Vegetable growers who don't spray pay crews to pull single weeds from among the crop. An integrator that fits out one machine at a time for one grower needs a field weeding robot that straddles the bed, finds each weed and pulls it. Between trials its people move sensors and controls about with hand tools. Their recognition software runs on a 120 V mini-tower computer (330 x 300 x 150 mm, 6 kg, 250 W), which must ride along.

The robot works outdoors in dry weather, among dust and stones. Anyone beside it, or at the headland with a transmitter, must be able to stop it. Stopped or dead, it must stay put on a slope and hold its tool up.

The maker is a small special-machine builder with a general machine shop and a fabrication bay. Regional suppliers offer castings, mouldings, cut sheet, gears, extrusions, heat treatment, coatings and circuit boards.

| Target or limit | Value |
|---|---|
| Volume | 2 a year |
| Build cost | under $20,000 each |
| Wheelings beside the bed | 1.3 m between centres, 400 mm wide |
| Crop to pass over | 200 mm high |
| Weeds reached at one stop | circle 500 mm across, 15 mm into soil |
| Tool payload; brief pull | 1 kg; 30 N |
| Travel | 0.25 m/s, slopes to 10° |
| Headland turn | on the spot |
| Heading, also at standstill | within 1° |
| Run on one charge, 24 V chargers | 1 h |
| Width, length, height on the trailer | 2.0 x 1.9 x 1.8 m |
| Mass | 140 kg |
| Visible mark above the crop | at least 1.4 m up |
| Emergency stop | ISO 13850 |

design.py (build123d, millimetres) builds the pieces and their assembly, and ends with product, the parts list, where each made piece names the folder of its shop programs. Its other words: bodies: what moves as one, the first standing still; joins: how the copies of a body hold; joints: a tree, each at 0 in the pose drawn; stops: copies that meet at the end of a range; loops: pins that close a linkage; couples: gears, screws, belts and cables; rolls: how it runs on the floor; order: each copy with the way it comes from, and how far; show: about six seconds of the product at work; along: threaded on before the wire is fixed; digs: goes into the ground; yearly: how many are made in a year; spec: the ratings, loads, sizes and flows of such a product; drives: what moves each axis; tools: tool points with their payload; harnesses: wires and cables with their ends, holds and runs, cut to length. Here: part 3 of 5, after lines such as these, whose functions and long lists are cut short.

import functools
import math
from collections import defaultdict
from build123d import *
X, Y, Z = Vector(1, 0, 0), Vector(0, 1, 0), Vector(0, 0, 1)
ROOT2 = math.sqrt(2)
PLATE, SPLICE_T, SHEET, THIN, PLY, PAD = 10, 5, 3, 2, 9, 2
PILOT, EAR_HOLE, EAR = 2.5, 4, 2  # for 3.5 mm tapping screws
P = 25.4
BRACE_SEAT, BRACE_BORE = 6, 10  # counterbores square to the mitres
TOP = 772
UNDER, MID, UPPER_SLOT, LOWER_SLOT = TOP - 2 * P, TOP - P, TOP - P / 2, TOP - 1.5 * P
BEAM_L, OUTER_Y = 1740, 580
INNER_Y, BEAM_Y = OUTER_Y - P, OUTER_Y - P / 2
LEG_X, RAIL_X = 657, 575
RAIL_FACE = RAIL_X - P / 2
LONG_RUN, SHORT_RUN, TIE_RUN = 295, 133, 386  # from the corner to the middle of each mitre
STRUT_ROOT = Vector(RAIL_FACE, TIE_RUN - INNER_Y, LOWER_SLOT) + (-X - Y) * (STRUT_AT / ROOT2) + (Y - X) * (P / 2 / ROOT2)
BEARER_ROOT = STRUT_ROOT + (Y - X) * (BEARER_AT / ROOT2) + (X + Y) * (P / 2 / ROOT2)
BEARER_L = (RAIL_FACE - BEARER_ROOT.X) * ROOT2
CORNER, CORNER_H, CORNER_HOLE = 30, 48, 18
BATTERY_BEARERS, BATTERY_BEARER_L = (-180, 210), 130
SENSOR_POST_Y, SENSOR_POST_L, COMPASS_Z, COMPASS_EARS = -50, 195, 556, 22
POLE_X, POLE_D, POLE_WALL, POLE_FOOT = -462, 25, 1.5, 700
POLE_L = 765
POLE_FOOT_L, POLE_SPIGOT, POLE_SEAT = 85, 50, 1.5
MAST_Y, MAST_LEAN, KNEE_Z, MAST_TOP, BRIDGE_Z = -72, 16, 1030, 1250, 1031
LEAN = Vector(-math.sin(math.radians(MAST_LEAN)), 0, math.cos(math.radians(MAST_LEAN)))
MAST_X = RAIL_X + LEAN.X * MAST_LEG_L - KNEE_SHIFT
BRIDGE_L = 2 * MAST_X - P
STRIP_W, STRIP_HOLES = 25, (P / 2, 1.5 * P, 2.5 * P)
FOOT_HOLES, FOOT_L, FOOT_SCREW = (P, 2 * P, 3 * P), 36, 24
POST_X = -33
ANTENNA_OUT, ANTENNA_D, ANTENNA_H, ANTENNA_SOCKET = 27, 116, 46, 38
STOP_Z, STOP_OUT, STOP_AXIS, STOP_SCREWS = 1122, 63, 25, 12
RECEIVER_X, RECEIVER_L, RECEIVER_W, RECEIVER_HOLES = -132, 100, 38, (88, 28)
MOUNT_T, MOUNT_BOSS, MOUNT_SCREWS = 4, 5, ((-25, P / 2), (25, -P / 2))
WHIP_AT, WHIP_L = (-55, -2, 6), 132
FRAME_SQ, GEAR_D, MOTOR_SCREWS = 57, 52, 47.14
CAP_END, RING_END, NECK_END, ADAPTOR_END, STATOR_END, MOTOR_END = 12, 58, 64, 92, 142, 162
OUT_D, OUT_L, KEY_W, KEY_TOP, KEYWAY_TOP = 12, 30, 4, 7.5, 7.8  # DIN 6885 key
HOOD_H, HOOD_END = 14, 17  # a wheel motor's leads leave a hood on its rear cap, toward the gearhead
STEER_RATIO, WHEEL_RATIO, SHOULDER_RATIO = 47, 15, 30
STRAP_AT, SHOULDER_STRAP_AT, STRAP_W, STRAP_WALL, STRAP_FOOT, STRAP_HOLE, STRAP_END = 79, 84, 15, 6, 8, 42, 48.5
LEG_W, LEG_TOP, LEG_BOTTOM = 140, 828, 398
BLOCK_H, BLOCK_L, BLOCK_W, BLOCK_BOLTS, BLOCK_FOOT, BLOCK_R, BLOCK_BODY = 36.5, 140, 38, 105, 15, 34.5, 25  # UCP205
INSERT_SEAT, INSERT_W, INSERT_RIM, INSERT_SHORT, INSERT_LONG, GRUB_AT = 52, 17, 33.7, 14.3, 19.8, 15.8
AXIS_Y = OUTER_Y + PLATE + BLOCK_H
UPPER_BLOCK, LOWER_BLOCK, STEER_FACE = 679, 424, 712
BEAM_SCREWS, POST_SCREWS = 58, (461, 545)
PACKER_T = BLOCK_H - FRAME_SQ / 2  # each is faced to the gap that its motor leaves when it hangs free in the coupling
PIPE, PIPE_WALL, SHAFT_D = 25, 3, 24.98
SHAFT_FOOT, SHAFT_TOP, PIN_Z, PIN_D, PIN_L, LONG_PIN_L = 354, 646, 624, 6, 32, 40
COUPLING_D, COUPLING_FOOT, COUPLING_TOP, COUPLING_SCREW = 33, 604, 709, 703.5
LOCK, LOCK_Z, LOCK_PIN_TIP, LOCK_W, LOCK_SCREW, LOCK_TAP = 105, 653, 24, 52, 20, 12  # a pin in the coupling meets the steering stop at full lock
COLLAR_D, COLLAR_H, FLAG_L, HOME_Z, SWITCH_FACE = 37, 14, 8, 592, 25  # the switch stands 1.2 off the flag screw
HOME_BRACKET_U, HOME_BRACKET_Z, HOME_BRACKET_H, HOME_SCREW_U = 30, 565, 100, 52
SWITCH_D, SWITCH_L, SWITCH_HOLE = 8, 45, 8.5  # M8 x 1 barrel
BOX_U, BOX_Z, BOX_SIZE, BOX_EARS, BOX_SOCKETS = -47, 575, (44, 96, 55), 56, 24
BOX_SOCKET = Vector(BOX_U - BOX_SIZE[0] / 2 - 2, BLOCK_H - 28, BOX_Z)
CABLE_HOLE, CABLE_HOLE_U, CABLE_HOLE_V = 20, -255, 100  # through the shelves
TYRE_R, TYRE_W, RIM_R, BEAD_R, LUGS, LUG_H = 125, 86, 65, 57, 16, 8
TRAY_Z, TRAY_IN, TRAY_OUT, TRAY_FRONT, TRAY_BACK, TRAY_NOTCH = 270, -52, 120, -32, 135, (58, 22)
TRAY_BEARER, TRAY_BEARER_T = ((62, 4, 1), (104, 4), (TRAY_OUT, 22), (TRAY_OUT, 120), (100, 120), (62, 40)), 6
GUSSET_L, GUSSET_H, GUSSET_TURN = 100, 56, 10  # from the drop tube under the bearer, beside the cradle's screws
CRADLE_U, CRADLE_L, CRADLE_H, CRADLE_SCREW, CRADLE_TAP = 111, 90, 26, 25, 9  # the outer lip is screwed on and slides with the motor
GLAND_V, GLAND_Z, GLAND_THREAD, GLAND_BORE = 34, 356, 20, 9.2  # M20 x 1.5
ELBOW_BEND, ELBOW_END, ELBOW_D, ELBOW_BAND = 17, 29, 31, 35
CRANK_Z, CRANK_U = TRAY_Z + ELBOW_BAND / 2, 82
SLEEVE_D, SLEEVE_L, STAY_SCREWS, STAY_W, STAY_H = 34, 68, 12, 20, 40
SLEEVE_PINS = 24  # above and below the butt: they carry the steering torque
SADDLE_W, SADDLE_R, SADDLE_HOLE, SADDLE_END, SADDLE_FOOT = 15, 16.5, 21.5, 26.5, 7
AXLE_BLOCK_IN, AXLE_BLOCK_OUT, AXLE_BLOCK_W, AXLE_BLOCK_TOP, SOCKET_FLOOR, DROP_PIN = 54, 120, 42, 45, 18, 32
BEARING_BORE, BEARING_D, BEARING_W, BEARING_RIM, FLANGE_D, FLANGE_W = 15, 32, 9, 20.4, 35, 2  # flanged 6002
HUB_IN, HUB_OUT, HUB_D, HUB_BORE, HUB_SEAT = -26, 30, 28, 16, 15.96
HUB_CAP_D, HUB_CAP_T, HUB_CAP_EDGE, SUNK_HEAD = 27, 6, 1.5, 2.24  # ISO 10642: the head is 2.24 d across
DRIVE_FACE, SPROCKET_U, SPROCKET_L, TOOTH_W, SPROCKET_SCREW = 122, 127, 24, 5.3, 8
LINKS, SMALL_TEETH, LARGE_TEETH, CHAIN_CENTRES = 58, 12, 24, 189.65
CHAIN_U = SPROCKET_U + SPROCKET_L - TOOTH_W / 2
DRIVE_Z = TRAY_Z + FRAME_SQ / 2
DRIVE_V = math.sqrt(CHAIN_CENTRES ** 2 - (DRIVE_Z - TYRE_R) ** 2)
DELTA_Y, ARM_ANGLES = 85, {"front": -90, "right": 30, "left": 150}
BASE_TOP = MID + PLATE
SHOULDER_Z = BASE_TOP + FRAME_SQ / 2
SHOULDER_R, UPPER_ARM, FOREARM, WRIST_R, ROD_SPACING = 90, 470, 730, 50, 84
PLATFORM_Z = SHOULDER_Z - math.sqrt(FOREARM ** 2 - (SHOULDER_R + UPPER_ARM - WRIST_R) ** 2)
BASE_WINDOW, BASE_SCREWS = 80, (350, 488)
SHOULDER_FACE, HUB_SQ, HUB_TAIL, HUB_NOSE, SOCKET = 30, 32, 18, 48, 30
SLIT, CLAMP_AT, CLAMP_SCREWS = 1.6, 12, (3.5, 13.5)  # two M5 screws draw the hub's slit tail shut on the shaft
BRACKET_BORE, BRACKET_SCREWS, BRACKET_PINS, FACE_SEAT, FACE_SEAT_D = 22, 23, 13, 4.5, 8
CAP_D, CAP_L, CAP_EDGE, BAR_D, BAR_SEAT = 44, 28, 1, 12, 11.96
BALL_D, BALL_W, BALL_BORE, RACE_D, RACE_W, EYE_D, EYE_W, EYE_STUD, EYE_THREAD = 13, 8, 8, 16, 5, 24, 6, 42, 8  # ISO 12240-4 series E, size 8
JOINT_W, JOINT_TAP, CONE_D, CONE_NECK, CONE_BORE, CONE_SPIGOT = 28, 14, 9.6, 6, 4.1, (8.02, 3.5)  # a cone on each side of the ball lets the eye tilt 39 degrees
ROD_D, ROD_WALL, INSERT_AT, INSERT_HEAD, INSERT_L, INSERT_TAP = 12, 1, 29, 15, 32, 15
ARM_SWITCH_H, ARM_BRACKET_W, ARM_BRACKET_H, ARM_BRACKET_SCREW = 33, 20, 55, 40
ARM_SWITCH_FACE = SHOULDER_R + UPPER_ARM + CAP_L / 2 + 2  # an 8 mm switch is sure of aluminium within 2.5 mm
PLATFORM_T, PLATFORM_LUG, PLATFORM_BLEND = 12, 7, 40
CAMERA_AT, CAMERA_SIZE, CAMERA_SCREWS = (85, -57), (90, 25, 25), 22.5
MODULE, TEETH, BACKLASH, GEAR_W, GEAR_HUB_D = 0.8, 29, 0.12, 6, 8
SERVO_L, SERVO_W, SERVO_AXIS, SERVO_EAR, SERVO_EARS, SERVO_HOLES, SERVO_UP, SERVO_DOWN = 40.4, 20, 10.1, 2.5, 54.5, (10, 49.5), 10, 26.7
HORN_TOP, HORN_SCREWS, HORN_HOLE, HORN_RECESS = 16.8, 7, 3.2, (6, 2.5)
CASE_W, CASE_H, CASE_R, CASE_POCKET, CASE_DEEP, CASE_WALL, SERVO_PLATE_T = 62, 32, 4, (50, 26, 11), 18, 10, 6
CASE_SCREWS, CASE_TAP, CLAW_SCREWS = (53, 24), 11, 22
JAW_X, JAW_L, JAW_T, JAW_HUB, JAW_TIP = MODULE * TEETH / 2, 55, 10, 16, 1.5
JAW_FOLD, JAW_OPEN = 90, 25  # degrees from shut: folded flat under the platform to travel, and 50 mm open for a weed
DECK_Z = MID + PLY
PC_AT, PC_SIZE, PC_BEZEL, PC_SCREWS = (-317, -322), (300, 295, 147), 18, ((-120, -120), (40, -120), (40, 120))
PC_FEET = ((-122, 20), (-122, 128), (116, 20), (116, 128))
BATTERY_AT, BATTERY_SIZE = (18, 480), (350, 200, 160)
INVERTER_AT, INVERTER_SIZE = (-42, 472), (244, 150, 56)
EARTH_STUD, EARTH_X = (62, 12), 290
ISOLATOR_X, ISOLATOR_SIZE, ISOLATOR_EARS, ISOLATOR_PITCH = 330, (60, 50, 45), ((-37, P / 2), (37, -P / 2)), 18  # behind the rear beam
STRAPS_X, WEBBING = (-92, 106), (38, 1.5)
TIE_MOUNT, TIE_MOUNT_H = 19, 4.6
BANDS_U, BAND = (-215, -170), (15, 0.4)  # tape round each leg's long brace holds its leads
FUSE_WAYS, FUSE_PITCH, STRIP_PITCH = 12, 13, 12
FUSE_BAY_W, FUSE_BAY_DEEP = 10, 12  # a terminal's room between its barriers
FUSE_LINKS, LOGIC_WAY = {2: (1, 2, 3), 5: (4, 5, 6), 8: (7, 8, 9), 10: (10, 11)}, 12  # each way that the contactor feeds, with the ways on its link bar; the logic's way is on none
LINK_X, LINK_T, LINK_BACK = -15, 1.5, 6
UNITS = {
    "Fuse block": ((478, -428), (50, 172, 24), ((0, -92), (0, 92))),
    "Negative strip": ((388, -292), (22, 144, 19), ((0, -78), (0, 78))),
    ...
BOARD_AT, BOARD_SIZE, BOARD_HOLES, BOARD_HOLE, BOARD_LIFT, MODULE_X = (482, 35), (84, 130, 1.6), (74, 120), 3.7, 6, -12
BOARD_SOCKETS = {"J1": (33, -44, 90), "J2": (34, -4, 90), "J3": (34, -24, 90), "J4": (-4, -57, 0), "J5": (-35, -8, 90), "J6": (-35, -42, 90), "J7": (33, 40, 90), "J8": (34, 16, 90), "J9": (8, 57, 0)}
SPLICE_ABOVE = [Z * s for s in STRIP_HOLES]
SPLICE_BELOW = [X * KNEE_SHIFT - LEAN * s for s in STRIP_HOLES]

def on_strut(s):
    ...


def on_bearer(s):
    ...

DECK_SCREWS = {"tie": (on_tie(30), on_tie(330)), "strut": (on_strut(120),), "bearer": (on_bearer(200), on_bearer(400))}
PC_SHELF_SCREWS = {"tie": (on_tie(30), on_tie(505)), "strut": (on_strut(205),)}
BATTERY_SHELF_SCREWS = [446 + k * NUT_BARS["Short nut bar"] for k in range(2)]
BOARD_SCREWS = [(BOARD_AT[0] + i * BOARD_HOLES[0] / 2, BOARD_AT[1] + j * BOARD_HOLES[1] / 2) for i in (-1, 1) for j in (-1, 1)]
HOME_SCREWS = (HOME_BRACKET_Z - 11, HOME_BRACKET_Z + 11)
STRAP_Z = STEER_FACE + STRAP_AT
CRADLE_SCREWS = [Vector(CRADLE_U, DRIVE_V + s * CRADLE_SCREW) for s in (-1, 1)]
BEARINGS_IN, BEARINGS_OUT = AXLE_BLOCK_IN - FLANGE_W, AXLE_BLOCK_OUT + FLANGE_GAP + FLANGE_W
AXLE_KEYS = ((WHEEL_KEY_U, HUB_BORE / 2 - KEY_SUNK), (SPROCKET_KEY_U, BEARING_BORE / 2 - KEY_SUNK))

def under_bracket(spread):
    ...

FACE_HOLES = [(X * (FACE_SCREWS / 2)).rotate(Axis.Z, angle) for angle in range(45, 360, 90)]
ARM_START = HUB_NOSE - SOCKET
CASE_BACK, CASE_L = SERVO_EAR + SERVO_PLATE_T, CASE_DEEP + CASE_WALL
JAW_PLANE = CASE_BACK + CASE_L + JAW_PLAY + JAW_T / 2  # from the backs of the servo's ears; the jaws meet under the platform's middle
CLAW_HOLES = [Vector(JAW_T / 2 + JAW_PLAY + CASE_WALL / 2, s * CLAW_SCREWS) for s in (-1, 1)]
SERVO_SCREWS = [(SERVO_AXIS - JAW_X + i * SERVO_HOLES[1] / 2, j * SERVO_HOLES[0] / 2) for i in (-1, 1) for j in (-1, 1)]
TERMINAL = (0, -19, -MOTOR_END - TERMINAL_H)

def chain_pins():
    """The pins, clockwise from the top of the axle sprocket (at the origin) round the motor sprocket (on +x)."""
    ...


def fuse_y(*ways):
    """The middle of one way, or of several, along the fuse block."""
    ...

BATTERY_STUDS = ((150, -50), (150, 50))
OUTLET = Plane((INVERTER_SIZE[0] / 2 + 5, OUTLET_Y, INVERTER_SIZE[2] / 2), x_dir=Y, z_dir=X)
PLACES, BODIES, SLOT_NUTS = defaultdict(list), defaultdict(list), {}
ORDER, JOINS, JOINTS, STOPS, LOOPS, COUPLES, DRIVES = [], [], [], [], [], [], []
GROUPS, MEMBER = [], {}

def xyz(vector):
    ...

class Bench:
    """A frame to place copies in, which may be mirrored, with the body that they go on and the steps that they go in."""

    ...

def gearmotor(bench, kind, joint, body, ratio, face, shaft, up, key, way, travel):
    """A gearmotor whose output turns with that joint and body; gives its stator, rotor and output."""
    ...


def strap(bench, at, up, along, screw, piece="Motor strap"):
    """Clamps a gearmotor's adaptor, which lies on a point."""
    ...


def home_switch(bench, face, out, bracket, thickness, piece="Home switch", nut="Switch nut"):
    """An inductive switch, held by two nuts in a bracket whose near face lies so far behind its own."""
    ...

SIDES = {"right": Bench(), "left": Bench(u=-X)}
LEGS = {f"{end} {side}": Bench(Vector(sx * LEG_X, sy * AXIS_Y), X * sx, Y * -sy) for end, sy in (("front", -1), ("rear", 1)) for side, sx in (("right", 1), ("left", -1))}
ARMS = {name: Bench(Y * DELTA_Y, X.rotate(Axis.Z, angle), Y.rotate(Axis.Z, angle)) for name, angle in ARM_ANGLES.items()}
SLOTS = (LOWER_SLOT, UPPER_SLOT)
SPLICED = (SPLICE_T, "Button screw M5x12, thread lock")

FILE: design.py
def build_frame():
    main = Bench()
    MEMBER["front"] = main.profile("Front beam", (-BEAM_L / 2, -BEAM_Y, MID), X, Z, Z)
    for side, bench in SIDES.items():
        MEMBER[side, "inner"] = bench.profile("Inner rail", (RAIL_X, -INNER_Y, MID), Y, Z, Y)
    MEMBER["rear"] = main.profile("Rear beam", (-BEAM_L / 2, BEAM_Y, MID), X, Z, Y)
    for side, bench in SIDES.items():
        for end, sy in (("front", -1), ("rear", 1)):
            corner = Vector(RAIL_X + P / 2, sy * INNER_Y)
            bench.fit("Corner bracket", corner + Z * MID, Y * -sy, X, Z, 60)
            bench.slot_screws(MEMBER[end], [corner + (CORNER_HOLE, 0, z) for z in SLOTS], Y * -sy, SHEET)
            bench.slot_screws(MEMBER[side, "inner"], [corner + (0, -sy * CORNER_HOLE, z) for z in SLOTS], X, SHEET)
    rail, inside = main.aside(), LEG_X - P / 2
    MEMBER["right", "outer"] = rail.profile("Outer rail", (LEG_X, -INNER_Y, MID), Y, Z, X)
    MEMBER["sensor post"] = post = rail.profile("Sensor post", (LEG_X, SENSOR_POST_Y, UNDER), -Z, X, -Z)
    rail.fit("Joining strip", (inside, SENSOR_POST_Y, UNDER - P / 2), -X, Z)
    rail.slot_screws(MEMBER["right", "outer"], [(inside, SENSOR_POST_Y, LOWER_SLOT)], -X, *SPLICED)
    rail.slot_screws(post, [(inside, SENSOR_POST_Y, UNDER - s) for s in STRIP_HOLES[:2]], -X, *SPLICED, "Double slot nut")
    main.bring("right rail", rail, X, 260)
    MEMBER["left", "outer"] = SIDES["left"].profile("Outer rail", (LEG_X, -INNER_Y, MID), Y, Z, Z)
    for side, bench in SIDES.items():
        MEMBER[side, "tie"] = knee(bench, (RAIL_FACE, -INNER_Y, LOWER_SLOT), {"Corner tie": TIE_RUN}, (-X, MEMBER["front"]), (Y, MEMBER[side, "inner"]))
        MEMBER[side, "strut"] = bench.profile("Delta strut", STRUT_ROOT, Y - X, X + Y, Z)
        bench.end_screws([STRUT_ROOT + (X - Y) * (P / ROOT2)], X - Y)
    MEMBER["right", "bearer"] = main.profile("Deck bearer", BEARER_ROOT, X + Y, Y - X, Z)
    main.end_screws([BEARER_ROOT - (X + Y) * (P / ROOT2)], -X - Y)
    main.slot_screws(MEMBER["right", "inner"], [on_bearer(BEARER_L) - (0, BRACE_SEAT, P / 2)], -X, BRACE_SEAT, "Cap screw M5x12")
    for x in BATTERY_BEARERS:
        MEMBER["battery", x] = main.profile("Battery bearer", (x, INNER_Y, MID), -Y, Z, -Y)
        main.end_screws([(x, OUTER_Y, z) for z in SLOTS], Y)


def knee(bench, corner, runs, first, second):
    """Braces across a corner; runs: each piece with its run; first and second: the way along each member, and its name. Gives the last brace."""
    corner, (a, on_a), (b, on_b) = Vector(corner), first, second
    sides = ((on_a, a, b), (on_b, b, a))
    for member, along, out in sides:
        bench.slot_nut(member, "Brace nut bar" if len(runs) > 1 else "Slot nut", corner + along * (sum(runs.values()) / len(runs) - BRACE_SEAT), out)
    for piece, run in runs.items():
        name = bench.profile(piece, corner + b * run, a - b, a + b, a + b)
        for _, along, out in sides:
            bench.fit("Cap screw M5x12", corner + along * (run - BRACE_SEAT) + out * BRACE_SEAT, out, travel=BRACE_SEAT + 50)
    return name


def on_brace(u, v):
    """A point beside a leg's long brace along the beam."""
    return Vector(u, v, UNDER - LONG_RUN - P / 2 - u)

def build_leg(name, bench):
    end, side = name.split()
    face, back, carrier = BLOCK_H, BLOCK_H + PLATE, name + " carrier"
    bench.fit("Leg plate", (0, face + PLATE / 2, 0), Z, X, -Y)
    for z in SLOTS:
        bench.slot_screws(MEMBER[end], [(s * BEAM_SCREWS, back, z) for s in (-1, 1)], -Y, PLATE, "Button screw M5x16", "Beam nut bar")
    bench.several("Cap screw M6x50, thread lock", [(0, face, z) for z in SLOTS], -Y, 55)
    stop = bench.fit("Steering stop", Z * LOCK_Z, bench.u.cross(bench.v), X, -Y)
    bench.several("Cap screw M5x20, thread lock", [(s * LOCK_SCREW, back, LOCK_Z) for s in (-1, 1)], Y)
    post = bench.profile("Leg post", (0, back + P / 2, UNDER), -Z, X, Y - Z)
    bench.slot_screws(post, [(0, back, z) for z in POST_SCREWS], -Y, PLATE, "Button screw M5x16", "Short nut bar")
    braces = {"Short brace": SHORT_RUN, "Long brace": LONG_RUN}
    MEMBER[name, "Long brace"] = knee(bench, (-P / 2, back + P / 2, UNDER), braces, (-X, MEMBER[end]), (-Z, post))
    knee(bench, (0, back + P, UNDER), braces, (Y, MEMBER[side, "outer"]), (-Z, post))
    for u in BANDS_U:
        ORDER.append({"put": [band := bench.place("Brace band", on_brace(u, back + P / 2), X - Z, Y)], "in_place": "wound"})
        JOINS.append([band, MEMBER[name, "Long brace"], "glue"])
        MEMBER[name, u] = band

    spindle = bench.aside(carrier)
    MEMBER[name, "shaft"] = shaft = spindle.fit("Steering shaft", Z * SHAFT_FOOT)
    spindle.fit("Home collar", Z * (HOME_Z - COLLAR_H / 2), travel=70)
    spindle.fit("Flag screw, thread lock", (SHAFT_D / 2 + FLAG_L, 0, HOME_Z), X, travel=10)
    coupling = spindle.fit("Steering coupling", Z * COUPLING_FOOT, travel=50)
    pin = spindle.fit("Spring pin", (-PIN_L / 2, 0, PIN_Z), X, Z)
    lock_pin = spindle.fit("Long spring pin", (0, -LOCK_PIN_TIP, LOCK_Z), Y, Z, -Y, 45)
    JOINS.extend([[pin, shaft, "press"], [pin, coupling, "press"], [lock_pin, coupling, "press"]])
    for z, way in ((UPPER_BLOCK, Z), (LOWER_BLOCK, -Z)):
        fixed = spindle.on("frame")
        parts = [fixed.place("Pillow block housing", Z * z, Z, -Y), fixed.place("Pillow block outer ring", Z * z), spindle.place("Pillow block inner ring", Z * z, Z, -Y)]
        nipple = bench.way(-Y).rotate(Axis.Z, 45)
        parts.append(Bench().place("Pillow block grease nipple", bench.point(Z * z) + nipple * BLOCK_R, nipple))
        spindle.put(parts, way, 110)
        spindle.fit("Set screw M6x6, thread lock", (0, -SHAFT_D / 2 - 6, z + GRUB_AT), -Y, travel=10)
    bench.bring(name + " spindle", spindle, -Y, 60)
    bolts = [Vector(s * BLOCK_BOLTS / 2, 0, z) for s in (-1, 1) for z in (LOWER_BLOCK, UPPER_BLOCK)]
    bench.several("Flange bolt M10x40", [p + Y * (face - BLOCK_FOOT) for p in bolts], -Y, 50)
    bench.several("Lock nut M10", [p + Y * back for p in bolts], Y)

    # To find home it turns slowly one way until it sees the flag, and turns back if it stalls on the stop; in work it keeps 5 degrees off the stops.
    bench.hinge(name + " steering", "frame", carrier, Z * LOWER_BLOCK, Z, range=[-LOCK, LOCK])
    STOPS.extend({"joint": name + " steering", "at": angle, "between": [lock_pin, stop]} for angle in (-LOCK, LOCK))
    stator, rotor, _ = gearmotor(bench, "Steering", name + " steering", carrier, STEER_RATIO, Z * STEER_FACE, -Z, -Y, X, Z, 130)
    DRIVES.append({"joint": name + " steering", "by": [stator, rotor], "rated": 25, "peak": 40, "speed": 45})
    bench.fit("Motor packer", (0, face, STRAP_Z), -Y, Z, X, 130)
    strap(bench, (0, face - PACKER_T, STRAP_Z), -Y, Z, "Cap screw M5x25, thread lock", "Steering strap")
    bench.on(carrier).fit("Set screw M3x5, thread lock", (KEY_TOP + 5, 0, COUPLING_SCREW), X, travel=10)

    bracket = bench.aside()
    bracket.fit("Steering switch bracket", (HOME_BRACKET_U, face, HOME_BRACKET_Z), -Y, X)
    home_switch(bracket, (SWITCH_FACE, 0, HOME_Z), X, HOME_BRACKET_U - SWITCH_FACE, THIN)
    bench.bring(name + " switch", bracket, X - Y, 60)
    bench.several("Button screw M5x10, nylon patch", [(HOME_SCREW_U, face - THIN, z) for z in HOME_SCREWS], -Y, 15)
    bench.fit("Wheel controller", (BOX_U, face, BOX_Z), -Y, X, -X - Y, 80)
    bench.several("Button screw M5x10, nylon patch", [(BOX_U, face - EAR, BOX_Z + s * BOX_EARS) for s in (-1, 1)], -Y)


def build_carrier(name, leg):
    carrier, wheel, pinion = name + " carrier", name + " wheel", name + " sprocket"
    bench, axis = leg.aside(carrier), Z * TYRE_R
    cross = bench.fit("Cross tube", (ELBOW_BEND, 0, CRANK_Z), X)
    inner = bench.fit("Pipe elbow", Z * CRANK_Z, Z, X, -X)
    outer = bench.fit("Pipe elbow", (CRANK_U, 0, CRANK_Z), -Z, -X, X)
    riser = bench.fit("Riser", Z * (CRANK_Z + ELBOW_BEND))
    drop = bench.fit("Drop tube", (CRANK_U, 0, TYRE_R + SOCKET_FLOOR), Z, Y, -Z)
    bearer = bench.fit("Tray bearer", Z * (TRAY_Z - SHEET - TRAY_BEARER_T / 2), leg.u.cross(leg.v), X, Y)
    gusset = bench.fit("Bearer gusset", (CRANK_U, 0, TRAY_Z - SHEET - TRAY_BEARER_T), Z, outward := Y.rotate(Axis.Z, -GUSSET_TURN), outward)
    JOINS.extend([a, b, "weld"] for a, b in ((cross, inner), (cross, outer), (riser, inner), (drop, outer), (bearer, outer), (gusset, bearer), (gusset, drop)))  # TIG fillets, in a jig
    sleeve = bench.fit("Carrier sleeve", Z * (SHAFT_FOOT - SLEEVE_L / 2))
    pin = bench.fit("Spring pin", (0, -PIN_L / 2, SHAFT_FOOT - SLEEVE_PINS), Y, Z, -Y)
    JOINS.extend([[pin, sleeve, "press"], [pin, riser, "press"]])
    bench.fit("Stay block", Z * SHAFT_FOOT, way=-X)
    sheet = bench.aside()
    tray = sheet.fit("Right tray" if leg.u.cross(leg.v).Z > 0 else "Left tray", Z * TRAY_Z)
    JOINS.extend([nut, tray, "press"] for nut in sheet.several("Clinch nut M5", [(CRANK_U / 2, s * SADDLE_HOLE, TRAY_Z - SHEET) for s in (-1, 1)], -Z, 12))
    bench.bring(tray, sheet, -X, 140)
    bench.fit("Cap screw M6x50, thread lock", (TRAY_IN, 0, SHAFT_FOOT - STAY_SCREWS), -X, travel=65)
    bench.fit("Cable gland", (TRAY_IN, GLAND_V, GLAND_Z), -X)
    bench.fit("Gland nut", (TRAY_IN + SHEET, GLAND_V, GLAND_Z), X, travel=15)
    bench.fit("Pipe saddle", (CRANK_U / 2, 0, CRANK_Z), X, Z, Z)
    bench.several("Cap screw M5x16, nylon patch", [(CRANK_U / 2, s * SADDLE_HOLE, TRAY_Z + SADDLE_FOOT) for s in (-1, 1)], Z)

    centres = Vector(0, DRIVE_V, DRIVE_Z - TYRE_R).normalized()
    across = X.cross(centres) * leg.u.cross(leg.v).Z
    pins = chain_pins()
    large, small = [centres * p.X + across * p.Y for p in (pins[0], max(pins, key=lambda p: p.X) - X * CHAIN_CENTRES)]
    large, small = large.normalized(), small.normalized()
    hub = bench.aside()
    turning = hub.on(wheel)
    housing = hub.fit("Axle block", axis + X * AXLE_BLOCK_IN, X, Z)
    for u, way in ((BEARINGS_IN, X), (BEARINGS_OUT, -X)):
        rings = [hub.place("Axle bearing outer ring", axis + X * u, way), turning.place("Axle bearing inner ring", axis + X * u, way)]
        hub.put(rings, -way, 20)
        JOINS.append([rings[0], housing, "press"])
        if way == X:
            turning.fit("Axle", axis, X, large, -X, 130)
            turning.fit("Bearing spacer", axis + X * (u + BEARING_W), X, travel=120)
    turning.fit("Sprocket spacer", axis + X * BEARINGS_OUT, X, travel=60)
    for u, floor in AXLE_KEYS:
        turning.fit("Parallel key", axis + X * u + large * floor, large, X, travel=10)
    driven = turning.fit("Axle sprocket", axis + X * SPROCKET_U, X, large, travel=60)
    hub.put([turning.place("Wheel rim", axis, X, large), turning.place("Tyre", axis, X, -Z)], -X, 110)
    turning.fit("Hub cap", axis + X * HUB_IN, -X)
    turning.fit("Countersunk screw M6x20, thread lock", axis + X * (HUB_IN - HUB_CAP_T), -X)
    turning.fit("Washer M12", axis + X * (SPROCKET_U + SPROCKET_L), X)
    turning.fit("Lock nut M12", axis + X * (SPROCKET_U + SPROCKET_L + 2.5), X)

    motor = Vector(0, DRIVE_V, DRIVE_Z)
    leg.hinge(wheel, carrier, wheel, axis + X * CRANK_U, X)
    leg.hinge(pinion, carrier, pinion, motor + X * DRIVE_FACE, X)
    bench.fit("Motor cradle", (CRADLE_U, DRIVE_V, TRAY_Z))
    bench.several("Cap screw M5x16, nylon patch", [p + Z * (TRAY_Z - SHEET - TRAY_BEARER_T) for p in CRADLE_SCREWS], -Z, 20)
    stator, rotor, _ = gearmotor(bench, "Wheel", pinion, pinion, WHEEL_RATIO, motor + X * DRIVE_FACE, X, Z, small, Z, 120)
    DRIVES.append({"joint": wheel, "by": [stator, rotor], "rated": 18, "peak": 30, "speed": 138, "brake": True})
    bench.fit("Short nut bar", (DRIVE_FACE - STRAP_AT, DRIVE_V, TRAY_Z - SHEET), Z, Y, -Z, 12)  # slides under the tray's slots as the chain is tensioned
    strap(bench, (DRIVE_FACE - STRAP_AT, DRIVE_V, TRAY_Z), Z, X, "Cap screw M5x16, nylon patch")
    bench.bring(name + " axle", hub, -Z, 60)
    pin = bench.fit("Long spring pin", (CRANK_U, -LONG_PIN_L / 2, TYRE_R + DROP_PIN), Y, Z, -Y, 45)
    JOINS.extend([[pin, housing, "press"], [pin, drop, "press"]])
    driver = bench.on(pinion).fit("Motor sprocket", motor + X * SPROCKET_U, X, small)
    bench.on(pinion).fit("Set screw M3x5, thread lock", motor + X * (SPROCKET_U + SPROCKET_SCREW) + small * (KEY_TOP + 5), small, X, travel=10)
    chain = bench.place("Chain", axis + X * CHAIN_U, X, centres)
    bench.steps.append({"put": [chain], "in_place": "wound"})  # laid round the sprockets and shut by a connecting link
    COUPLES.insert(-1, {"follows": pinion, "drive": wheel, "between": [driver, driven], "belt": chain})
    leg.bring(carrier, bench, -Z, 60)
    pin = leg.on(carrier).fit("Spring pin", (0, -PIN_L / 2, SHAFT_FOOT + SLEEVE_PINS), Y, Z, -Y)
    JOINS.extend([[pin, sleeve, "press"], [pin, MEMBER[name, "shaft"], "press"]])
    leg.on(carrier).fit("Cap screw M6x50, thread lock", (TRAY_IN, 0, SHAFT_FOOT + STAY_SCREWS), -X, travel=65)


def build_bridge():
    main, front = Bench(), MAST_Y - P / 2
    main.fit("Delta plate", (0, DELTA_Y, MID))
    for side, bench in SIDES.items():
        bench.slot_screws(MEMBER[side, "strut"], [on_strut(s) for s in BASE_SCREWS], Z, PLATE, "Button screw M5x16")
    MEMBER["post"] = main.profile("Centre post", (POST_X, MAST_Y, BASE_TOP), Z, X, Z)
    main.fit("Cap screw M6x25", (POST_X, MAST_Y, MID), -Z)
    for side, bench in SIDES.items():
        foot, bend = Vector(RAIL_X, front, TOP), Vector(MAST_X, front, KNEE_Z)
        MEMBER[side, "mast leg"] = leg = bench.profile("Mast leg", (RAIL_X, MAST_Y, TOP), LEAN, Y.cross(LEAN) * -1, Z)
        main.fit(side.capitalize() + " mast foot", bench.point(foot), way=-Y)
        bench.slot_screws(MEMBER[side, "inner"], [foot - Y * FOOT_SCREW], Z, *SPLICED)
        bench.slot_screws(leg, [foot + LEAN * s for s in FOOT_HOLES], -Y, *SPLICED, "Triple slot nut")
        MEMBER[side, "mast"] = mast = bench.profile("Mast", (MAST_X, MAST_Y, KNEE_Z), Z, X, Z)
        bench.fit("Knee splice", bend - Y * (SPLICE_T / 2), way=-Y)
        bench.slot_screws(leg, [bend + p for p in SPLICE_BELOW], -Y, *SPLICED, "Triple slot nut")
        bench.slot_screws(mast, [bend + p for p in SPLICE_ABOVE], -Y, *SPLICED, "Triple slot nut")
    MEMBER["bridge"] = main.profile("Bridge", (-BRIDGE_L / 2, MAST_Y, BRIDGE_Z), X, Z, Y)
    for bench in SIDES.values():
        bench.end_screws([(MAST_X + P / 2, MAST_Y, BRIDGE_Z + P / 2)], X)
    main.fit("Joining strip", (POST_X, front, BRIDGE_Z - 1.5 * P), -Y, Z)
    main.slot_screws(MEMBER["bridge"], [(POST_X, front, BRIDGE_Z - P / 2)], -Y, *SPLICED)
    main.slot_screws(MEMBER["post"], [(POST_X, front, BRIDGE_Z - P - s) for s in STRIP_HOLES[:2]], -Y, *SPLICED, "Double slot nut")


ELBOW, WRIST = Vector(SHOULDER_R + UPPER_ARM, 0, SHOULDER_Z), Vector(WRIST_R, 0, PLATFORM_Z)
BALL_TILT = {"tilt": [-40, 40], "lean": [-40, 40]}
ELBOW_RANGE, WRIST_RANGE = {**BALL_TILT, "turn": [-60, 30]}, {**BALL_TILT, "turn": [-40, 50]}  # a rod end turns all round its screw; these are the turns that the arm uses


def build_shoulder(name, base):
    joint, body, shoulder = name + " shoulder", name + " upper arm", Vector(SHOULDER_R, 0, SHOULDER_Z)
    base.hinge(joint, "frame", body, shoulder, base.v, range=[-35, 70])  # the controller keeps the tool within a circle of 600; beyond it a forearm can meet the deck
    bench = base.aside()
    face = shoulder + Y * SHOULDER_FACE
    stator, rotor, output = gearmotor(bench, "Shoulder", joint, body, SHOULDER_RATIO, face, -Y, Z, X, Z, 80)
    DRIVES.append({"joint": joint, "by": [stator, rotor], "rated": 18, "peak": 27, "speed": 120, "brake": True})
    bench.fit("Shoulder bracket", face, Y, -X, -Y)
    bench.several("Cap screw M4x12, thread lock", [face + (p.X, FACE_SEAT - PLATE, p.Y) for p in FACE_HOLES], -Y)
    arm = bench.on(body)
    hub = arm.fit("Shoulder hub", shoulder, Y, X, -Y)
    arm.several("Cap screw M5x30, thread lock", [shoulder + (-CLAMP_AT, t, -HUB_SQ / 2) for t in CLAMP_SCREWS], -Z, 35)
    JOINS.append([hub, output, "clamp"])
    upper = arm.fit("Upper arm", shoulder + X * ARM_START, X)
    cap = arm.fit("Elbow cap", ELBOW, X, Y)
    JOINS.extend([[upper, hub, "glue"], [upper, cap, "glue"]])  # epoxy, in a length jig
    arm.fit("Elbow bar", ELBOW, Y, travel=60)
    arm.fit("Set screw M6x16, thread lock", ELBOW + Z * (BAR_SEAT / 2 + 16), travel=20)
    dowels = base.several("Dowel pin", [(*p, MID) for p in under_bracket(BRACKET_PINS)], Z)
    JOINS.extend([dowel, "Delta plate-1", "press"] for dowel in dowels)
    base.bring(body, bench, Z, 80)
    base.several("Cap screw M5x20, thread lock", [(*p, MID) for p in under_bracket(BRACKET_SCREWS)], -Z)
    strap(base, (SHOULDER_R, SHOULDER_FACE + SHOULDER_STRAP_AT, BASE_TOP), Z, Y, "Cap screw M5x16, nylon patch")


def build_elbow_switch(name, base):
    """On the frame member that the arm points at; it sees the elbow's cap rise to the level."""
    profile, screw = (MEMBER[name], BEAM_Y + DELTA_Y) if name == "front" else (MEMBER[name, "inner"], RAIL_X / abs(base.u.X))
    bracket, upright = base.aside(), screw - ARM_BRACKET_SCREW
    bracket.fit("Elbow switch bracket", (upright, 0, TOP))
    home_switch(bracket, (ARM_SWITCH_FACE, 0, TOP + ARM_SWITCH_H), X, upright - ARM_SWITCH_FACE, SHEET, "Elbow switch", "Elbow switch nut")
    base.bring(name + " elbow switch", bracket, Z, 60)
    base.slot_screws(profile, [(screw, 0, TOP)], Z, SHEET)


def build_forearms(name, base):
    down = (WRIST - ELBOW).normalized()
    for number, side in ((1, -Y), (2, Y)):
        body = f"{name} forearm {number}"
        rod, elbow, wrist = base.aside(body), ELBOW + side * (ROD_SPACING / 2), WRIST + side * (ROD_SPACING / 2)
        forearm = rod.fit("Forearm", elbow + down * (INSERT_AT + INSERT_HEAD), down)
        for ball, way, holder in ((elbow, down, name + " upper arm"), (wrist, -down, "platform")):
            JOINS.append([rod.fit("Rod insert", ball + way * INSERT_AT, way, way=-way), forearm, "glue"])
            end = rod.aside()
            end.put([eye := end.place("Rod end eye", ball, side, way), inner := end.on(holder).place("Rod end ball", ball, side, way)], way, 0)
            JOINS.extend([end.on(holder).fit("Rod end cone", ball + out * (BALL_W / 2), out, travel=10), inner, "press"] for out in (-side, side))
            end.fit("Jam nut M8", ball + way * INSERT_AT, -way, way=way, travel=20)
            rod.bring(eye, end, -way, 20)
        base.bring(body, rod, side, 20)
        base.on(name + " upper arm").fit("Cap screw M4x40, thread lock", elbow + side * (JOINT_W / 2), side, travel=41)
        JOINTS.append({"name": f"{name} elbow {number}", "type": "ball", "on": name + " upper arm", "moves": body, "at": xyz(base.point(elbow)), "axis": xyz(base.v), "range": ELBOW_RANGE})
        if body == "front forearm 1":
            JOINTS.append({"name": "wrist", "type": "ball", "on": body, "moves": "platform", "at": xyz(base.point(wrist)), "axis": xyz(base.v), "range": WRIST_RANGE})
        else:
            LOOPS.append({"between": [body, "platform"], "type": "ball", "at": xyz(base.point(wrist)), "axis": xyz(base.v)})


CLAW = Vector(JAW_PLANE, 0, PLATFORM_Z - PLATFORM_T / 2 - CASE_H / 2)  # in the left arm's frame
SERVO_AT = CLAW - Y * JAW_X
TOOL_POINT = Vector(0, DELTA_Y, CLAW.Z - JAW_L)


def build_tool():
    lug = ARMS["left"].on("platform")
    Bench(body="platform").fit("Tool platform", (0, DELTA_Y, PLATFORM_Z), way=-Z)
    for base in ARMS.values():
        for side in (-Y, Y):
            base.on("platform").fit("Cap screw M4x40, thread lock", WRIST + side * (ROD_SPACING / 2 + JOINT_W / 2), side, travel=41)

    drive = lug.aside()
    drive.fit("Servo plate", CLAW - X * CASE_BACK, X, Y)
    drive.put(by := [drive.place("Servo case", SERVO_AT, -X, Z), drive.on("drive jaw").place("Servo horn", SERVO_AT, -X, -Z)], X, 30)
    drive.several("Cap screw M4x8, nylon patch", [CLAW + (0, t, z) for t, z in SERVO_SCREWS], X, 10)
    gears = [drive.on("drive jaw").fit("Claw gear", SERVO_AT - X * HORN_TOP, -X, -Z)]
    drive.on("drive jaw").several("Cap screw M3x10, thread lock", [SERVO_AT + (-HORN_TOP - GEAR_W, s * HORN_SCREWS, 0) for s in (-1, 1)], -X)

    claw = lug.aside()
    case = claw.fit("Claw case", CLAW - X * CASE_BACK, -X, -Y)
    bushes = claw.several("Jaw bush", [CLAW + (-CASE_BACK - CASE_DEEP, s * JAW_X, 0) for s in (-1, 1)], -X)
    JOINS.extend([bush, case, "press"] for bush in bushes)
    gears.append(claw.on("idle jaw").fit("Claw gear", CLAW + (-HORN_TOP, JAW_X, 0), -X, Z, X, 50))
    claw.bring("claw drive", drive, X, 50)
    claw.several("Cap screw M3x16, thread lock", [CLAW + (-SERVO_EAR, i * CASE_SCREWS[0] / 2, j * CASE_SCREWS[1] / 2) for i in (-1, 1) for j in (-1, 1)], X)
    jaws = []
    for side, joint, body, gear in zip((-1, 1), ("claw", "idle jaw"), ("drive jaw", "idle jaw"), gears):
        pivot = Vector(0, side * JAW_X, CLAW.Z)
        jaws.append(claw.on(body).fit("Claw jaw", pivot, X * -side, -Z, -X))
        pin = claw.on(body).fit("Jaw pin", pivot - Z * (JAW_HUB / 2), Z, Y, travel=20)
        JOINS.extend([[pin, jaws[-1], "press"], [pin, gear, "press"]])
        lug.hinge(joint, "platform", body, pivot + X * CLAW_HOLES[0].X, lug.u, range=sorted([0, -side * JAW_FOLD]))
    lug.bring("claw", claw, -Z, 40)
    lug.several("Button screw M5x20, thread lock", [hole + Z * (PLATFORM_Z + PLATFORM_T / 2) for hole in CLAW_HOLES], Z)
    COUPLES.append({"follows": "idle jaw", "drive": "claw", "ratio": -1, "between": gears[::-1]})
    STOPS.append({"joint": "claw", "at": JAW_FOLD, "between": jaws})
    # The servo gives 1.05 N m lasting and 3.2 at stall: 45 from the shafts each jaw presses with 12 and 35 N. The grooves must do the rest for a brief pull of 40 N, which is to be tested.
    DRIVES.append({"joint": "claw", "by": by, "rated": 1.05, "peak": 3.2, "speed": 300})


RECEIVER = Vector(RECEIVER_X, MAST_Y - P / 2, BRIDGE_Z)
STOP_BUTTON = Vector(MAST_X + STOP_OUT, MAST_Y + P / 2 - STOP_AXIS, STOP_Z)
PC, BATTERY = Vector(*PC_AT, DECK_Z), Vector(*BATTERY_AT, TOP + PLY)
INVERTER = Vector(*INVERTER_AT, BATTERY.Z + BATTERY_SIZE[2])
ISOLATOR = Vector(ISOLATOR_X, OUTER_Y, MID)


def build_sensors():
    main = Bench()
    for bench in SIDES.values():
        top = Vector(MAST_X, MAST_Y, MAST_TOP)
        bench.fit("Antenna plate", top)
        bench.fit("Button screw M6x16", top + Z * SPLICE_T)
        bench.fit("Antenna", top + (ANTENNA_OUT, 0, SPLICE_T), Z, X + Y)
        bench.fit("Antenna bolt", top + X * ANTENNA_OUT, -Z, Y, travel=25)
    main.fit("Receiver mount", RECEIVER, -Y, X)
    main.slot_screws(MEMBER["bridge"], [RECEIVER + (x, 0, z) for x, z in MOUNT_SCREWS], -Y, MOUNT_T)
    board = RECEIVER - Y * (MOUNT_T + MOUNT_BOSS)
    main.put([main.place(piece, board, -Y, X) for piece in ("Receiver board", "Receiver shield")], -Y, 30)
    main.several("Tapping screw 3.5x9.5", [board + (i * RECEIVER_HOLES[0] / 2, -1.6, j * RECEIVER_HOLES[1] / 2) for i in (-1, 1) for j in (-1, 1)], -Y)
    main.fit("Whip aerial", board + (WHIP_AT[0], -WHIP_AT[2], WHIP_AT[1]))
    for side, bench in SIDES.items():
        stop, back = bench.aside(), Vector(MAST_X, MAST_Y + P / 2, STOP_Z)
        stop.fit("Stop bracket", back, bench.u.cross(bench.v), X)  # turned over, it serves the left mast
        stop.put(button := [stop.place("Emergency stop " + part, STOP_BUTTON, X, Y) for part in ("body", "head")], X, 30)
        stop.fit("Emergency stop nut", STOP_BUTTON - X * SHEET, -X, travel=25)
        JOINS.append([stop.fit("Emergency stop contacts", STOP_BUTTON, X, Y, -X, 10), button[0], "snap"])
        bench.bring(side + " emergency stop", stop, X + Y, 60)
        bench.slot_screws(MEMBER[side, "mast"], [back + Z * (s * STOP_SCREWS) for s in (-1, 1)], Y, SHEET)
    main.fit("Camera", (*CAMERA_AT, MID), -Z)
    main.several("Cap screw M3x16", [(CAMERA_AT[0] + s * CAMERA_SCREWS, CAMERA_AT[1], BASE_TOP) for s in (-1, 1)], Z, 90)
    pod = Vector(LEG_X, SENSOR_POST_Y - P / 2, COMPASS_Z)
    main.fit("Compass", pod, -Y, Z)
    main.slot_screws(MEMBER["sensor post"], [pod + Z * (s * COMPASS_EARS) for s in (-1, 1)], -Y, SHEET)
    base = Vector(POLE_X, OUTER_Y + POLE_D / 2, POLE_FOOT)
    foot = main.fit("Pole foot", base, Z, Y, Y)
    main.slot_screws(MEMBER["rear"], [(POLE_X, OUTER_Y, z) for z in SLOTS], Y, POLE_D - POLE_SEAT, "Button screw M5x30")
    JOINS.append([pole := main.fit("Marker pole", base + Z * POLE_FOOT_L, travel=60), foot, "glue"])
    JOINS.append([main.fit("Pole plug", base + Z * (POLE_FOOT_L + POLE_L)), pole, "press"])


def build_electrics():
    main = Bench()
    for side, piece, screws in (("right", "Wiring deck", DECK_SCREWS), ("left", "Computer shelf", PC_SHELF_SCREWS)):
        main.fit(piece, Z * MID, way=SIDES[side].way(Z * 2 - X), travel=170)
        for member, points in screws.items():
            SIDES[side].slot_screws(MEMBER[side, member], points, Z, PLY, "Button screw M5x16")
    for piece, ((x, y), size, ears) in UNITS.items():
        parts = [main.place(piece, (x, y, DECK_Z))]
        if piece == "Main breaker":
            parts.append(main.place("Breaker toggle", (x, y, DECK_Z + size[2])))
        if piece == "Fuse block":
            parts += [main.place("Blade fuse", (x, y + fuse_y(way), DECK_Z + size[2])) for way in range(1, FUSE_WAYS + 1)]
            parts += [main.place({2: "Double link bar", 3: "Triple link bar"}[len(ways)], (x + LINK_X, y + fuse_y(*ways), DECK_Z + size[2] - FUSE_BAY_DEEP)) for ways in FUSE_LINKS.values()]
            JOINS.extend([plugged, parts[0], "press"] for plugged in parts[1:])  # plugged into spring contacts
        main.put(parts, Z, 110)
        main.several("Tapping screw 3.5x9.5", [(x + i, y + j, DECK_Z + EAR) for i, j in ears], Z)
    main.several("Board spacer", [(x, y, DECK_Z) for x, y in BOARD_SCREWS], Z)
    main.fit("Control board", (*BOARD_AT, DECK_Z + BOARD_LIFT))
    main.several("Tapping screw 3.5x16", [(x, y, DECK_Z + BOARD_LIFT + BOARD_SIZE[2]) for x, y in BOARD_SCREWS], Z)
    inside = {"case": (0, 0, 0), "bezel": (0, 0, 0), "drive cage": (0, 0, 0), "mainboard": (0, 0, 0), "cooler": (-58, 0, 8.6), "graphics card": (-52, -84, 8.6), "power supply": (-84, 107, 1)}
    parts = [main.place("Computer " + part, PC + at) for part, at in inside.items()]
    main.put(parts + [main.place("Computer foot", PC + (x, -PC_SIZE[1] / 2, z), -Y) for x, z in PC_FEET], Z, 60)
    main.several("Tapping screw 3.5x9.5", [PC + (x, y, 1) for x, y in PC_SCREWS], Z)
    main.fit("Battery shelf", Z * TOP)
    for x in BATTERY_BEARERS:
        main.slot_screws(MEMBER["battery", x], [(x, y, TOP) for y in BATTERY_SHELF_SCREWS], Z, PLY, "Button screw M5x16", "Short nut bar")
    battery = main.fit("Battery", BATTERY)
    main.put([case := main.place("Inverter case", INVERTER), main.place("Inverter panel", INVERTER)], Z, 40)
    JOINS.append([main.fit("Mains plug", INVERTER + OUTLET.origin, X, Y, travel=20), "Inverter panel-1", "press"])  # plugged into spring contacts
    main.put([main.place("Battery switch", ISOLATOR, Y, -X), main.place("Battery switch toggle", ISOLATOR + Y * ISOLATOR_SIZE[2], Y, -X)], Y, 40)
    main.slot_screws(MEMBER["rear"], [ISOLATOR + (-x, 0, z) for x, z in ISOLATOR_EARS], Y, SHEET)
    main.fit("Earth washer", (EARTH_X, BEAM_Y, TOP))  # bites through the anodising
    main.slot_screws(MEMBER["rear"], [(EARTH_X, BEAM_Y, TOP)], Z, 1, "Button screw M5x8")
    for piece, x in zip(("Inverter strap", "Battery strap"), STRAPS_X):
        ORDER.append({"put": [webbing_strap := main.place(piece, X * x)], "in_place": "tied"})
        JOINS.extend([webbing_strap, held, "tie"] for held in (battery, "Battery shelf-1"))  # drawn tight and shut by hook and loop
    JOINS.append(["Inverter strap-1", case, "tie"])


def in_turn(steps):
    """The steps with each group built just before it is needed."""
    groups, listed = {"@" + group["group"]: group for group in GROUPS}, []

    def prepare(step):
        name = step["put"][0]
        if name[1:] in SLOT_NUTS and not SLOT_NUTS[name[1:]]["put"]:
            step["put"] = [name[1:]]
        elif name in groups:
            for inner in groups[name]["steps"]:
                prepare(inner)
            listed.append(groups[name])

    for step in steps:
        prepare(step)
        listed.append(step)
    return listed


build_frame()
for leg_name, leg_bench in LEGS.items():
    build_leg(leg_name, leg_bench)
    build_carrier(leg_name, leg_bench)
build_bridge()
for arm_name, arm_bench in ARMS.items():
    build_shoulder(arm_name, arm_bench)
    build_forearms(arm_name, arm_bench)
    build_elbow_switch(arm_name, arm_bench)
build_tool()
build_sensors()
build_electrics()


# ---------------------------------------------------------------- wiring
# 24 V battery, 50 Ah, own 40 A fuse: a short 10 mm2 link to the battery switch, whose two 30 A ways cut off the whole robot.
# Way 1, 13 A: 6 mm2 to the inverter (120 V, 2.1 A through its GFCI outlet to the computer). Way 2, 26.5 A with every drive at its rating: 10 mm2 to the deck's 30 A breaker, then 6 mm2 up to the fuses.
# Earth: the inverter's stud is bonded to the frame, and through the mains cord to the computer's case.
# 24 V logic, 0.3 A: breaker, fuse 12, control board J1. Way 12 has its own input and no link bar, so nothing bridges the contactor. The board makes 5 V, 0.5 A for itself and the compass (J8).
# 24 V drives, 26.2 A: breaker, contactor, fuses 1 to 11 on four link bars (1-3, 4-6, 7-9, 10-11), each with its own feed. A 7.5 A fuse and a 1.5 mm2 pair feed each leg (4.5 A), a 5 A fuse and a 0.75 mm2 pair each shoulder.
# Each pair returns beside its fuse, on the block's negative bar. The bar, the converter and the bleed resistor (fuse 3) return on the negative strip. Fuses 1 and 2 are spares.
# 6 V claw, 2 A (3.5 at stall): converter behind fuse 11, board J6, J7, lead along the front arm to the servo. The board reads this rail, and refuses to start if it stands while the coil is off (a welded contactor).
# Steering and shoulder motors: controller and encoder built in; each reads its home switch at its own plug, and a shoulder's lifts its own brake.
# Wheel motors: phases (2.8 A), brake (0.3 A) and encoder through the white loop to the blue controller on the leg.
# A leg's blue controller passes supply and CAN on to its steering motor, a stub of 0.6 m in twin ferrules.
# CAN, 250 kbit/s: two chains from J2, each terminated in its last controller. USB: computer to board (serial, J9), camera and GNSS receiver; coax to both antennas.
# Stop loop: J5 radio stop (shut only while it hears its transmitter), J3 both mushroom buttons, J4 contactor coil and the board's transistor in series; any of them drops all drives.
# The brakes then fall in: 15 N m at each wheel (480 N in all, against 196 N on a slope of 10 degrees) and 15 N m at each shoulder (10.7 with the payload at full reach).

HARNESSES = []
CLAW_PLUG, CLAW_D = (47, 72), 6.3  # three cores of 1 mm2
LEG_FEED, FEED, LEG_LINK, CAN_CABLE = ("2x1.5 cable", 6.9), ("2x0.75 cable", 5.6), ("4x0.75 grey twisted pair cable", 7.7), ("2x0.34 screened twisted pair cable", 5.7)
FED_FORWARD = ["front right", "front left", "rear left"]  # their cables leave the deck along the front beam

FUSES = {load: way for way, load in enumerate(("bleed", *FED_FORWARD, "rear right", *[name + " shoulder" for name in ARMS], "converter"), 3)}
STANDS_OUT = {"Mini-Fit": 11, "pluggable": 10, "ring": 11, "fork": 11, "spade": 12, "ferrule": 5, "USB-A": 24, "USB-C": 20, "micro": 20, "SMA": 14, "BNC": 28, "C13": 44}
ON_DECK, TRUNK_X = DECK_Z + 9, RAIL_FACE - 13
AMPS = {"wheel": 3, "steering": 1.5, "shoulder": 2.5, "converter": 0.6, "bleed": 0.05, "logic": 0.3, "inverter": 13}  # from the 24 V supply, at rated torque and speed
FUSE_AMPS = {load: AMPS["wheel"] + AMPS["steering"] if load in LEGS else AMPS[load.split()[-1]] for load in FUSES}
DRIVE_AMPS = round(sum(FUSE_AMPS.values()), 2)
DECK_AMPS = round(DRIVE_AMPS + AMPS["logic"], 2)
STRIP_SIDE = UNITS["Negative strip"][1][0] / 2


class Harness:
    """Ends and holds by name; a run's free lengths are those of a fair curve through its points."""

    def __init__(self, name):
        self.ends, self.holds, self.runs, self.wires, self.cables, self.spots = {}, {}, [], [], [], {}
        HARNESSES.append({"name": name, "ends": self.ends, "holds": self.holds, "runs": self.runs, "wires": self.wires, "cables": self.cables})

    def end(self, name, on, by, at, out, row=None, **more):
        at, out = Vector(at), Vector(out).normalized()
        self.ends[name] = {"on": on, "by": by, "at": xyz(at), "out": xyz(out), **({"row": xyz(row)} if row else {}), **more}
        self.spots[name] = (at if "drawn" in more else at + out * STANDS_OUT.get(by.split()[0], 0), out)
        return name

    def socket(self, ref):
        x, y, _ = BOARD_SOCKETS[ref]
        self.ends[ref] = {"board": "Control board-1", "ref": ref, "keyed": "labelled, and cut to reach one socket"}
        self.spots[ref] = (Vector(BOARD_AT[0] + x, BOARD_AT[1] + y, DECK_Z + BOARD_LIFT + 12), Z)
        return ref

    def motor(self, name, kind, number, **more):
        place = Plane(PLACES[f"{kind} motor terminal"][number - 1])
        return self.end(name, f"{kind} motor terminal-{number}", "pluggable 3.81 9", place.from_local_coords(TERMINAL), -place.z_dir, place.x_dir, **more)

    def splice(self, name, at, along, **more):
        self.ends[name] = {"by": "splice", "at": xyz(at), "along": xyz(along), **more}
        self.spots[name] = (Vector(at), along)
        return name

    def fuse(self, way):
        """The plus and minus terminals of one way of the fuse block."""
        return self.end(f"fuse {way}", "Fuse block-1", "ferrule", on_unit("Fuse block", 25, fuse_y(way), 15), X, Y, pitch=5)

    def hold(self, name, at, along, **how):
        self.spots[name] = at, along = Vector(at), Vector(along).normalized()
        self.holds[name] = {**how, "at": xyz(at), "along": xyz(along)}
        return name

    def mount(self, name, on, at, out, along, bundle, body="frame"):
        """A tie block turned into a profile's slot, or a tie mount stuck on a flat face, for a bundle so far across."""
        at, out = Vector(at), Vector(out)
        if on in SLOT_NUTS:
            JOINS.append([Bench().fit("Tie block", at, out, along, travel=35), on, "clamp"])
            ORDER[-1]["turn"] = {"at": xyz(at), "axis": xyz(out), "angle": 90}
        else:
            JOINS.append([Bench(body=body).fit("Tie mount", at, out, along, travel=35), on, "glue"])
        return self.hold(name, at + out * (TIE_MOUNT_H + bundle / 2), along, tie=JOINS[-1][0])

    def on_deck(self, name, x, y, along, bundle):
        return self.mount(name, "Wiring deck-1" if x > 0 else "Computer shelf-1", (x, y, DECK_Z), Z, along, bundle)

    def on_rail(self, name, side, y, bundle, z=UPPER_SLOT):
        return self.mount(name, MEMBER[side, "inner"], SIDES[side].point((RAIL_FACE, y, z)), -SIDES[side].u, Y, bundle)

    def length(self, first, points, last):
        line = [self.spots[first][0], *points, self.spots[last][0]]
        ways = []
        for name, toward in ((first, line[1] - line[0]), (last, line[-2] - line[-1])):
            way = self.spots[name][1]
            ways.append(way if "along" not in {**self.ends, **self.holds}[name] or way.dot(toward) >= 0 else -way)
        return math.ceil(Edge.make_spline(line, tangents=[ways[0], -ways[1]]).length + 0.5)

    def run(self, *way, **more):
        via, last, points = [way[0]], way[0], []
        for item in way[1:]:
            if isinstance(item, str):
                via += [self.length(last, points, item), *map(xyz, points), item]
                last, points = item, []
            else:
                points.append(Vector(item))
        self.runs.append({"via": via, **more})

    def wire(self, net, start, end, size, amps=0.05):
        self.wires.append([net, start, end, size, amps])

    def cable(self, kind, d, start, end, **more):
        self.cables.append({"kind": kind, "d": d, "from": start, "to": end, **more})


BATTERY_POSTS = [BATTERY + (x, y, BATTERY_SIZE[2] + 6) for x, y in BATTERY_STUDS]


def on_unit(name, x=0, y=0, z=0):
    return Vector(*UNITS[name][0], DECK_Z) + (x, y, z)


def battery_switch(loom, terminal):
    x = ISOLATOR_PITCH * (("inverter", "battery", "deck").index(terminal) - 1)
    return loom.end("switch", "Battery switch-1", "ferrule", ISOLATOR + (x, 28, ISOLATOR_SIZE[1] / 2), Z)


def computer_usb(loom, number):
    return loom.end("computer", "Computer mainboard-1", "USB-A", PC + (-PC_SIZE[0] / 2, 30 * (number - 2), 30), -X, Y)


def wire_switch(loom, axis, copy, at, out, cable):
    switch = loom.end(axis + " switch", copy, "mould", at, out)
    cores = (("SUPPLY", "brown"), ("COMMON", "blue"), ("HOME", "black"))
    loom.cable(*cable, axis, switch, cores=[[f"{axis} {net}", str(pin + 6), str(pin), colour, 0.01] for pin, (net, colour) in enumerate(cores, 1)])
    return switch


def supply_pair(net, amps, first=1):
    return [[net, str(first), "1", "red", amps], ["GND", str(first + 1), "2", "black", amps]]


def can_pair(first):
    return [["CANH", str(first), "3", "white", 0.05], ["CANL", str(first + 1), "4", "blue", 0.05]]


def wire_leg(loom, name, leg, number):
    end, side = name.split()
    at, behind = leg.point, AXIS_Y - INNER_Y
    turn, inside = at((TRUNK_X - LEG_X, behind + (58 if name == "front right" else 78), 0)), at((-175, behind + 12, 0))
    bundle = {"front right": 17.5, "rear right": 15.5}.get(name, 13.2)
    if end == "front":
        corner, beam = loom.on_deck(name + " corner", turn.X, turn.Y, Y, bundle), loom.on_deck(name + " beam", inside.X, inside.Y, X, bundle)
    else:
        corner, beam = loom.on_rail(name + " corner", side, turn.Y, bundle), loom.mount(name + " beam", MEMBER[end], (inside.X, INNER_Y, UPPER_SLOT), -Y, X, bundle)
    loom.run(corner, beam, cover="sleeve")
    branch, over = (loom.on_deck(name + " branch", -345, 16 - INNER_Y, X * 4 - Y, 15.5), -14) if name == "front left" else (beam, 18)
    band = BANDS_U[0]
    brace = loom.hold(name + " brace", at(on_brace(band, behind - P / 2) + (X + Z) / ROOT2 * (P / 2 + BAND[1] + 6.8)), leg.way(X - Z), by="tape", on=MEMBER[name, band])
    wheel = loom.end(name, f"Wheel controller-{number}", "pluggable 5.08 8", at(BOX_SOCKET + Z * BOX_SOCKETS), -leg.u, Z, fitted_in_place=True)
    steering = loom.motor(name + " steering", "Steering", number, fitted_in_place=True)
    loom.run(branch, at((CABLE_HOLE_U + over, CABLE_HOLE_V - 2, DECK_Z + 15)), at((CABLE_HOLE_U, CABLE_HOLE_V, MID)), at((CABLE_HOLE_U + 4, CABLE_HOLE_V - 14, UNDER - 22)), brace, wheel, cover="grey sleeve")
    plug = loom.spots[steering][0]
    edge = [loom.hold(f"{name} inner edge {k}", at((-LEG_W / 2 - 4, BLOCK_H + PLATE / 2, z)), Z, by="tape", on=f"Leg plate-{number}") for k, z in enumerate((705, 815), 1)]
    loom.run(wheel, at((-112, 14, 630)), *edge, at((-72, 30, 900)), plug + leg.way((-32, 10, 46)), steering)
    loom.cable(*LEG_LINK, wheel, steering, cores=supply_pair(f"FUSE {FUSES[name]}", AMPS["steering"], 7) + can_pair(5))
    switch = wire_switch(loom, steering, f"Home switch-{number}", at((SWITCH_FACE + SWITCH_L, 0, HOME_Z)), leg.u, ("3x0.25 grey sensor cable", 4.3))
    edge = [loom.hold(f"{name} outer edge {k}", at((LEG_W / 2 + 2.3, BLOCK_H + PLATE / 2, z)), Z, by="tape", on=f"Leg plate-{number}") for k, z in enumerate((670, 815), 1)]
    loom.run(switch, at((85, 20, HOME_Z + 18)), *edge, at((66, 34, 895)), plug + leg.way((22, 14, 40)), steering)
    return corner, beam


def wire_wheel_motor(name, leg, number):
    loom, at = Harness(name.capitalize() + " wheel motor"), leg.point
    loom.end("controller", f"Wheel controller-{number}", "pluggable 3.81 10", at(BOX_SOCKET - Z * BOX_SOCKETS), -leg.u, Z, fitted_in_place=True)
    loom.hold("brace", at(on_brace(BANDS_U[1], BLOCK_H + PLATE - 5.5) - Z * 20), Z, tie=MEMBER[name, "Long brace"])
    loom.hold("gland", at((TRAY_IN - 8, GLAND_V, GLAND_Z)), X, by=f"Cable gland-{number}")
    loom.end("motor", f"Wheel motor encoder-{number}", "mould", at((DRIVE_FACE - MOTOR_END + HOOD_END, DRIVE_V, TRAY_Z + FRAME_SQ + HOOD_H / 2)), leg.u)
    loom.run("controller", at((-132, -18, 560)), at((-156, -38, 600)), at((-168, 4, 626)), "brace")
    loom.run("brace", at((-180, 36, 440)), at((-190, 34, GLAND_Z - 20)), at((-145, 34, GLAND_Z - 74)), "gland", cover="white sleeve")
    loom.run("gland", at((20, 27, GLAND_Z + 8)), at((62, 58, GLAND_Z)), at((24, 90, GLAND_Z - 16)), "motor")
    power = (("A+", "black", 2.8), ("A-", "green", 2.8), ("B+", "red", 2.8), ("B-", "blue", 2.8), ("BRAKE+", "brown", 0.3), ("BRAKE-", "white", 0.3))
    encoder = [("ENCODER " + net, colour, 0.05) for net, colour in (("5V", "pink"), ("0V", "grey"), ("A", "violet"), ("B", "yellow"))]
    # One hybrid cable, which the gland can seal on; the encoder's cores have a screen of their own.
    loom.cable("10x0.34 white screened robot cable", 8.4, "controller", "motor", cores=[[f"{name} {net}", str(pin), str(pin), colour, amps] for pin, (net, colour, amps) in enumerate((*power, *encoder), 1)])
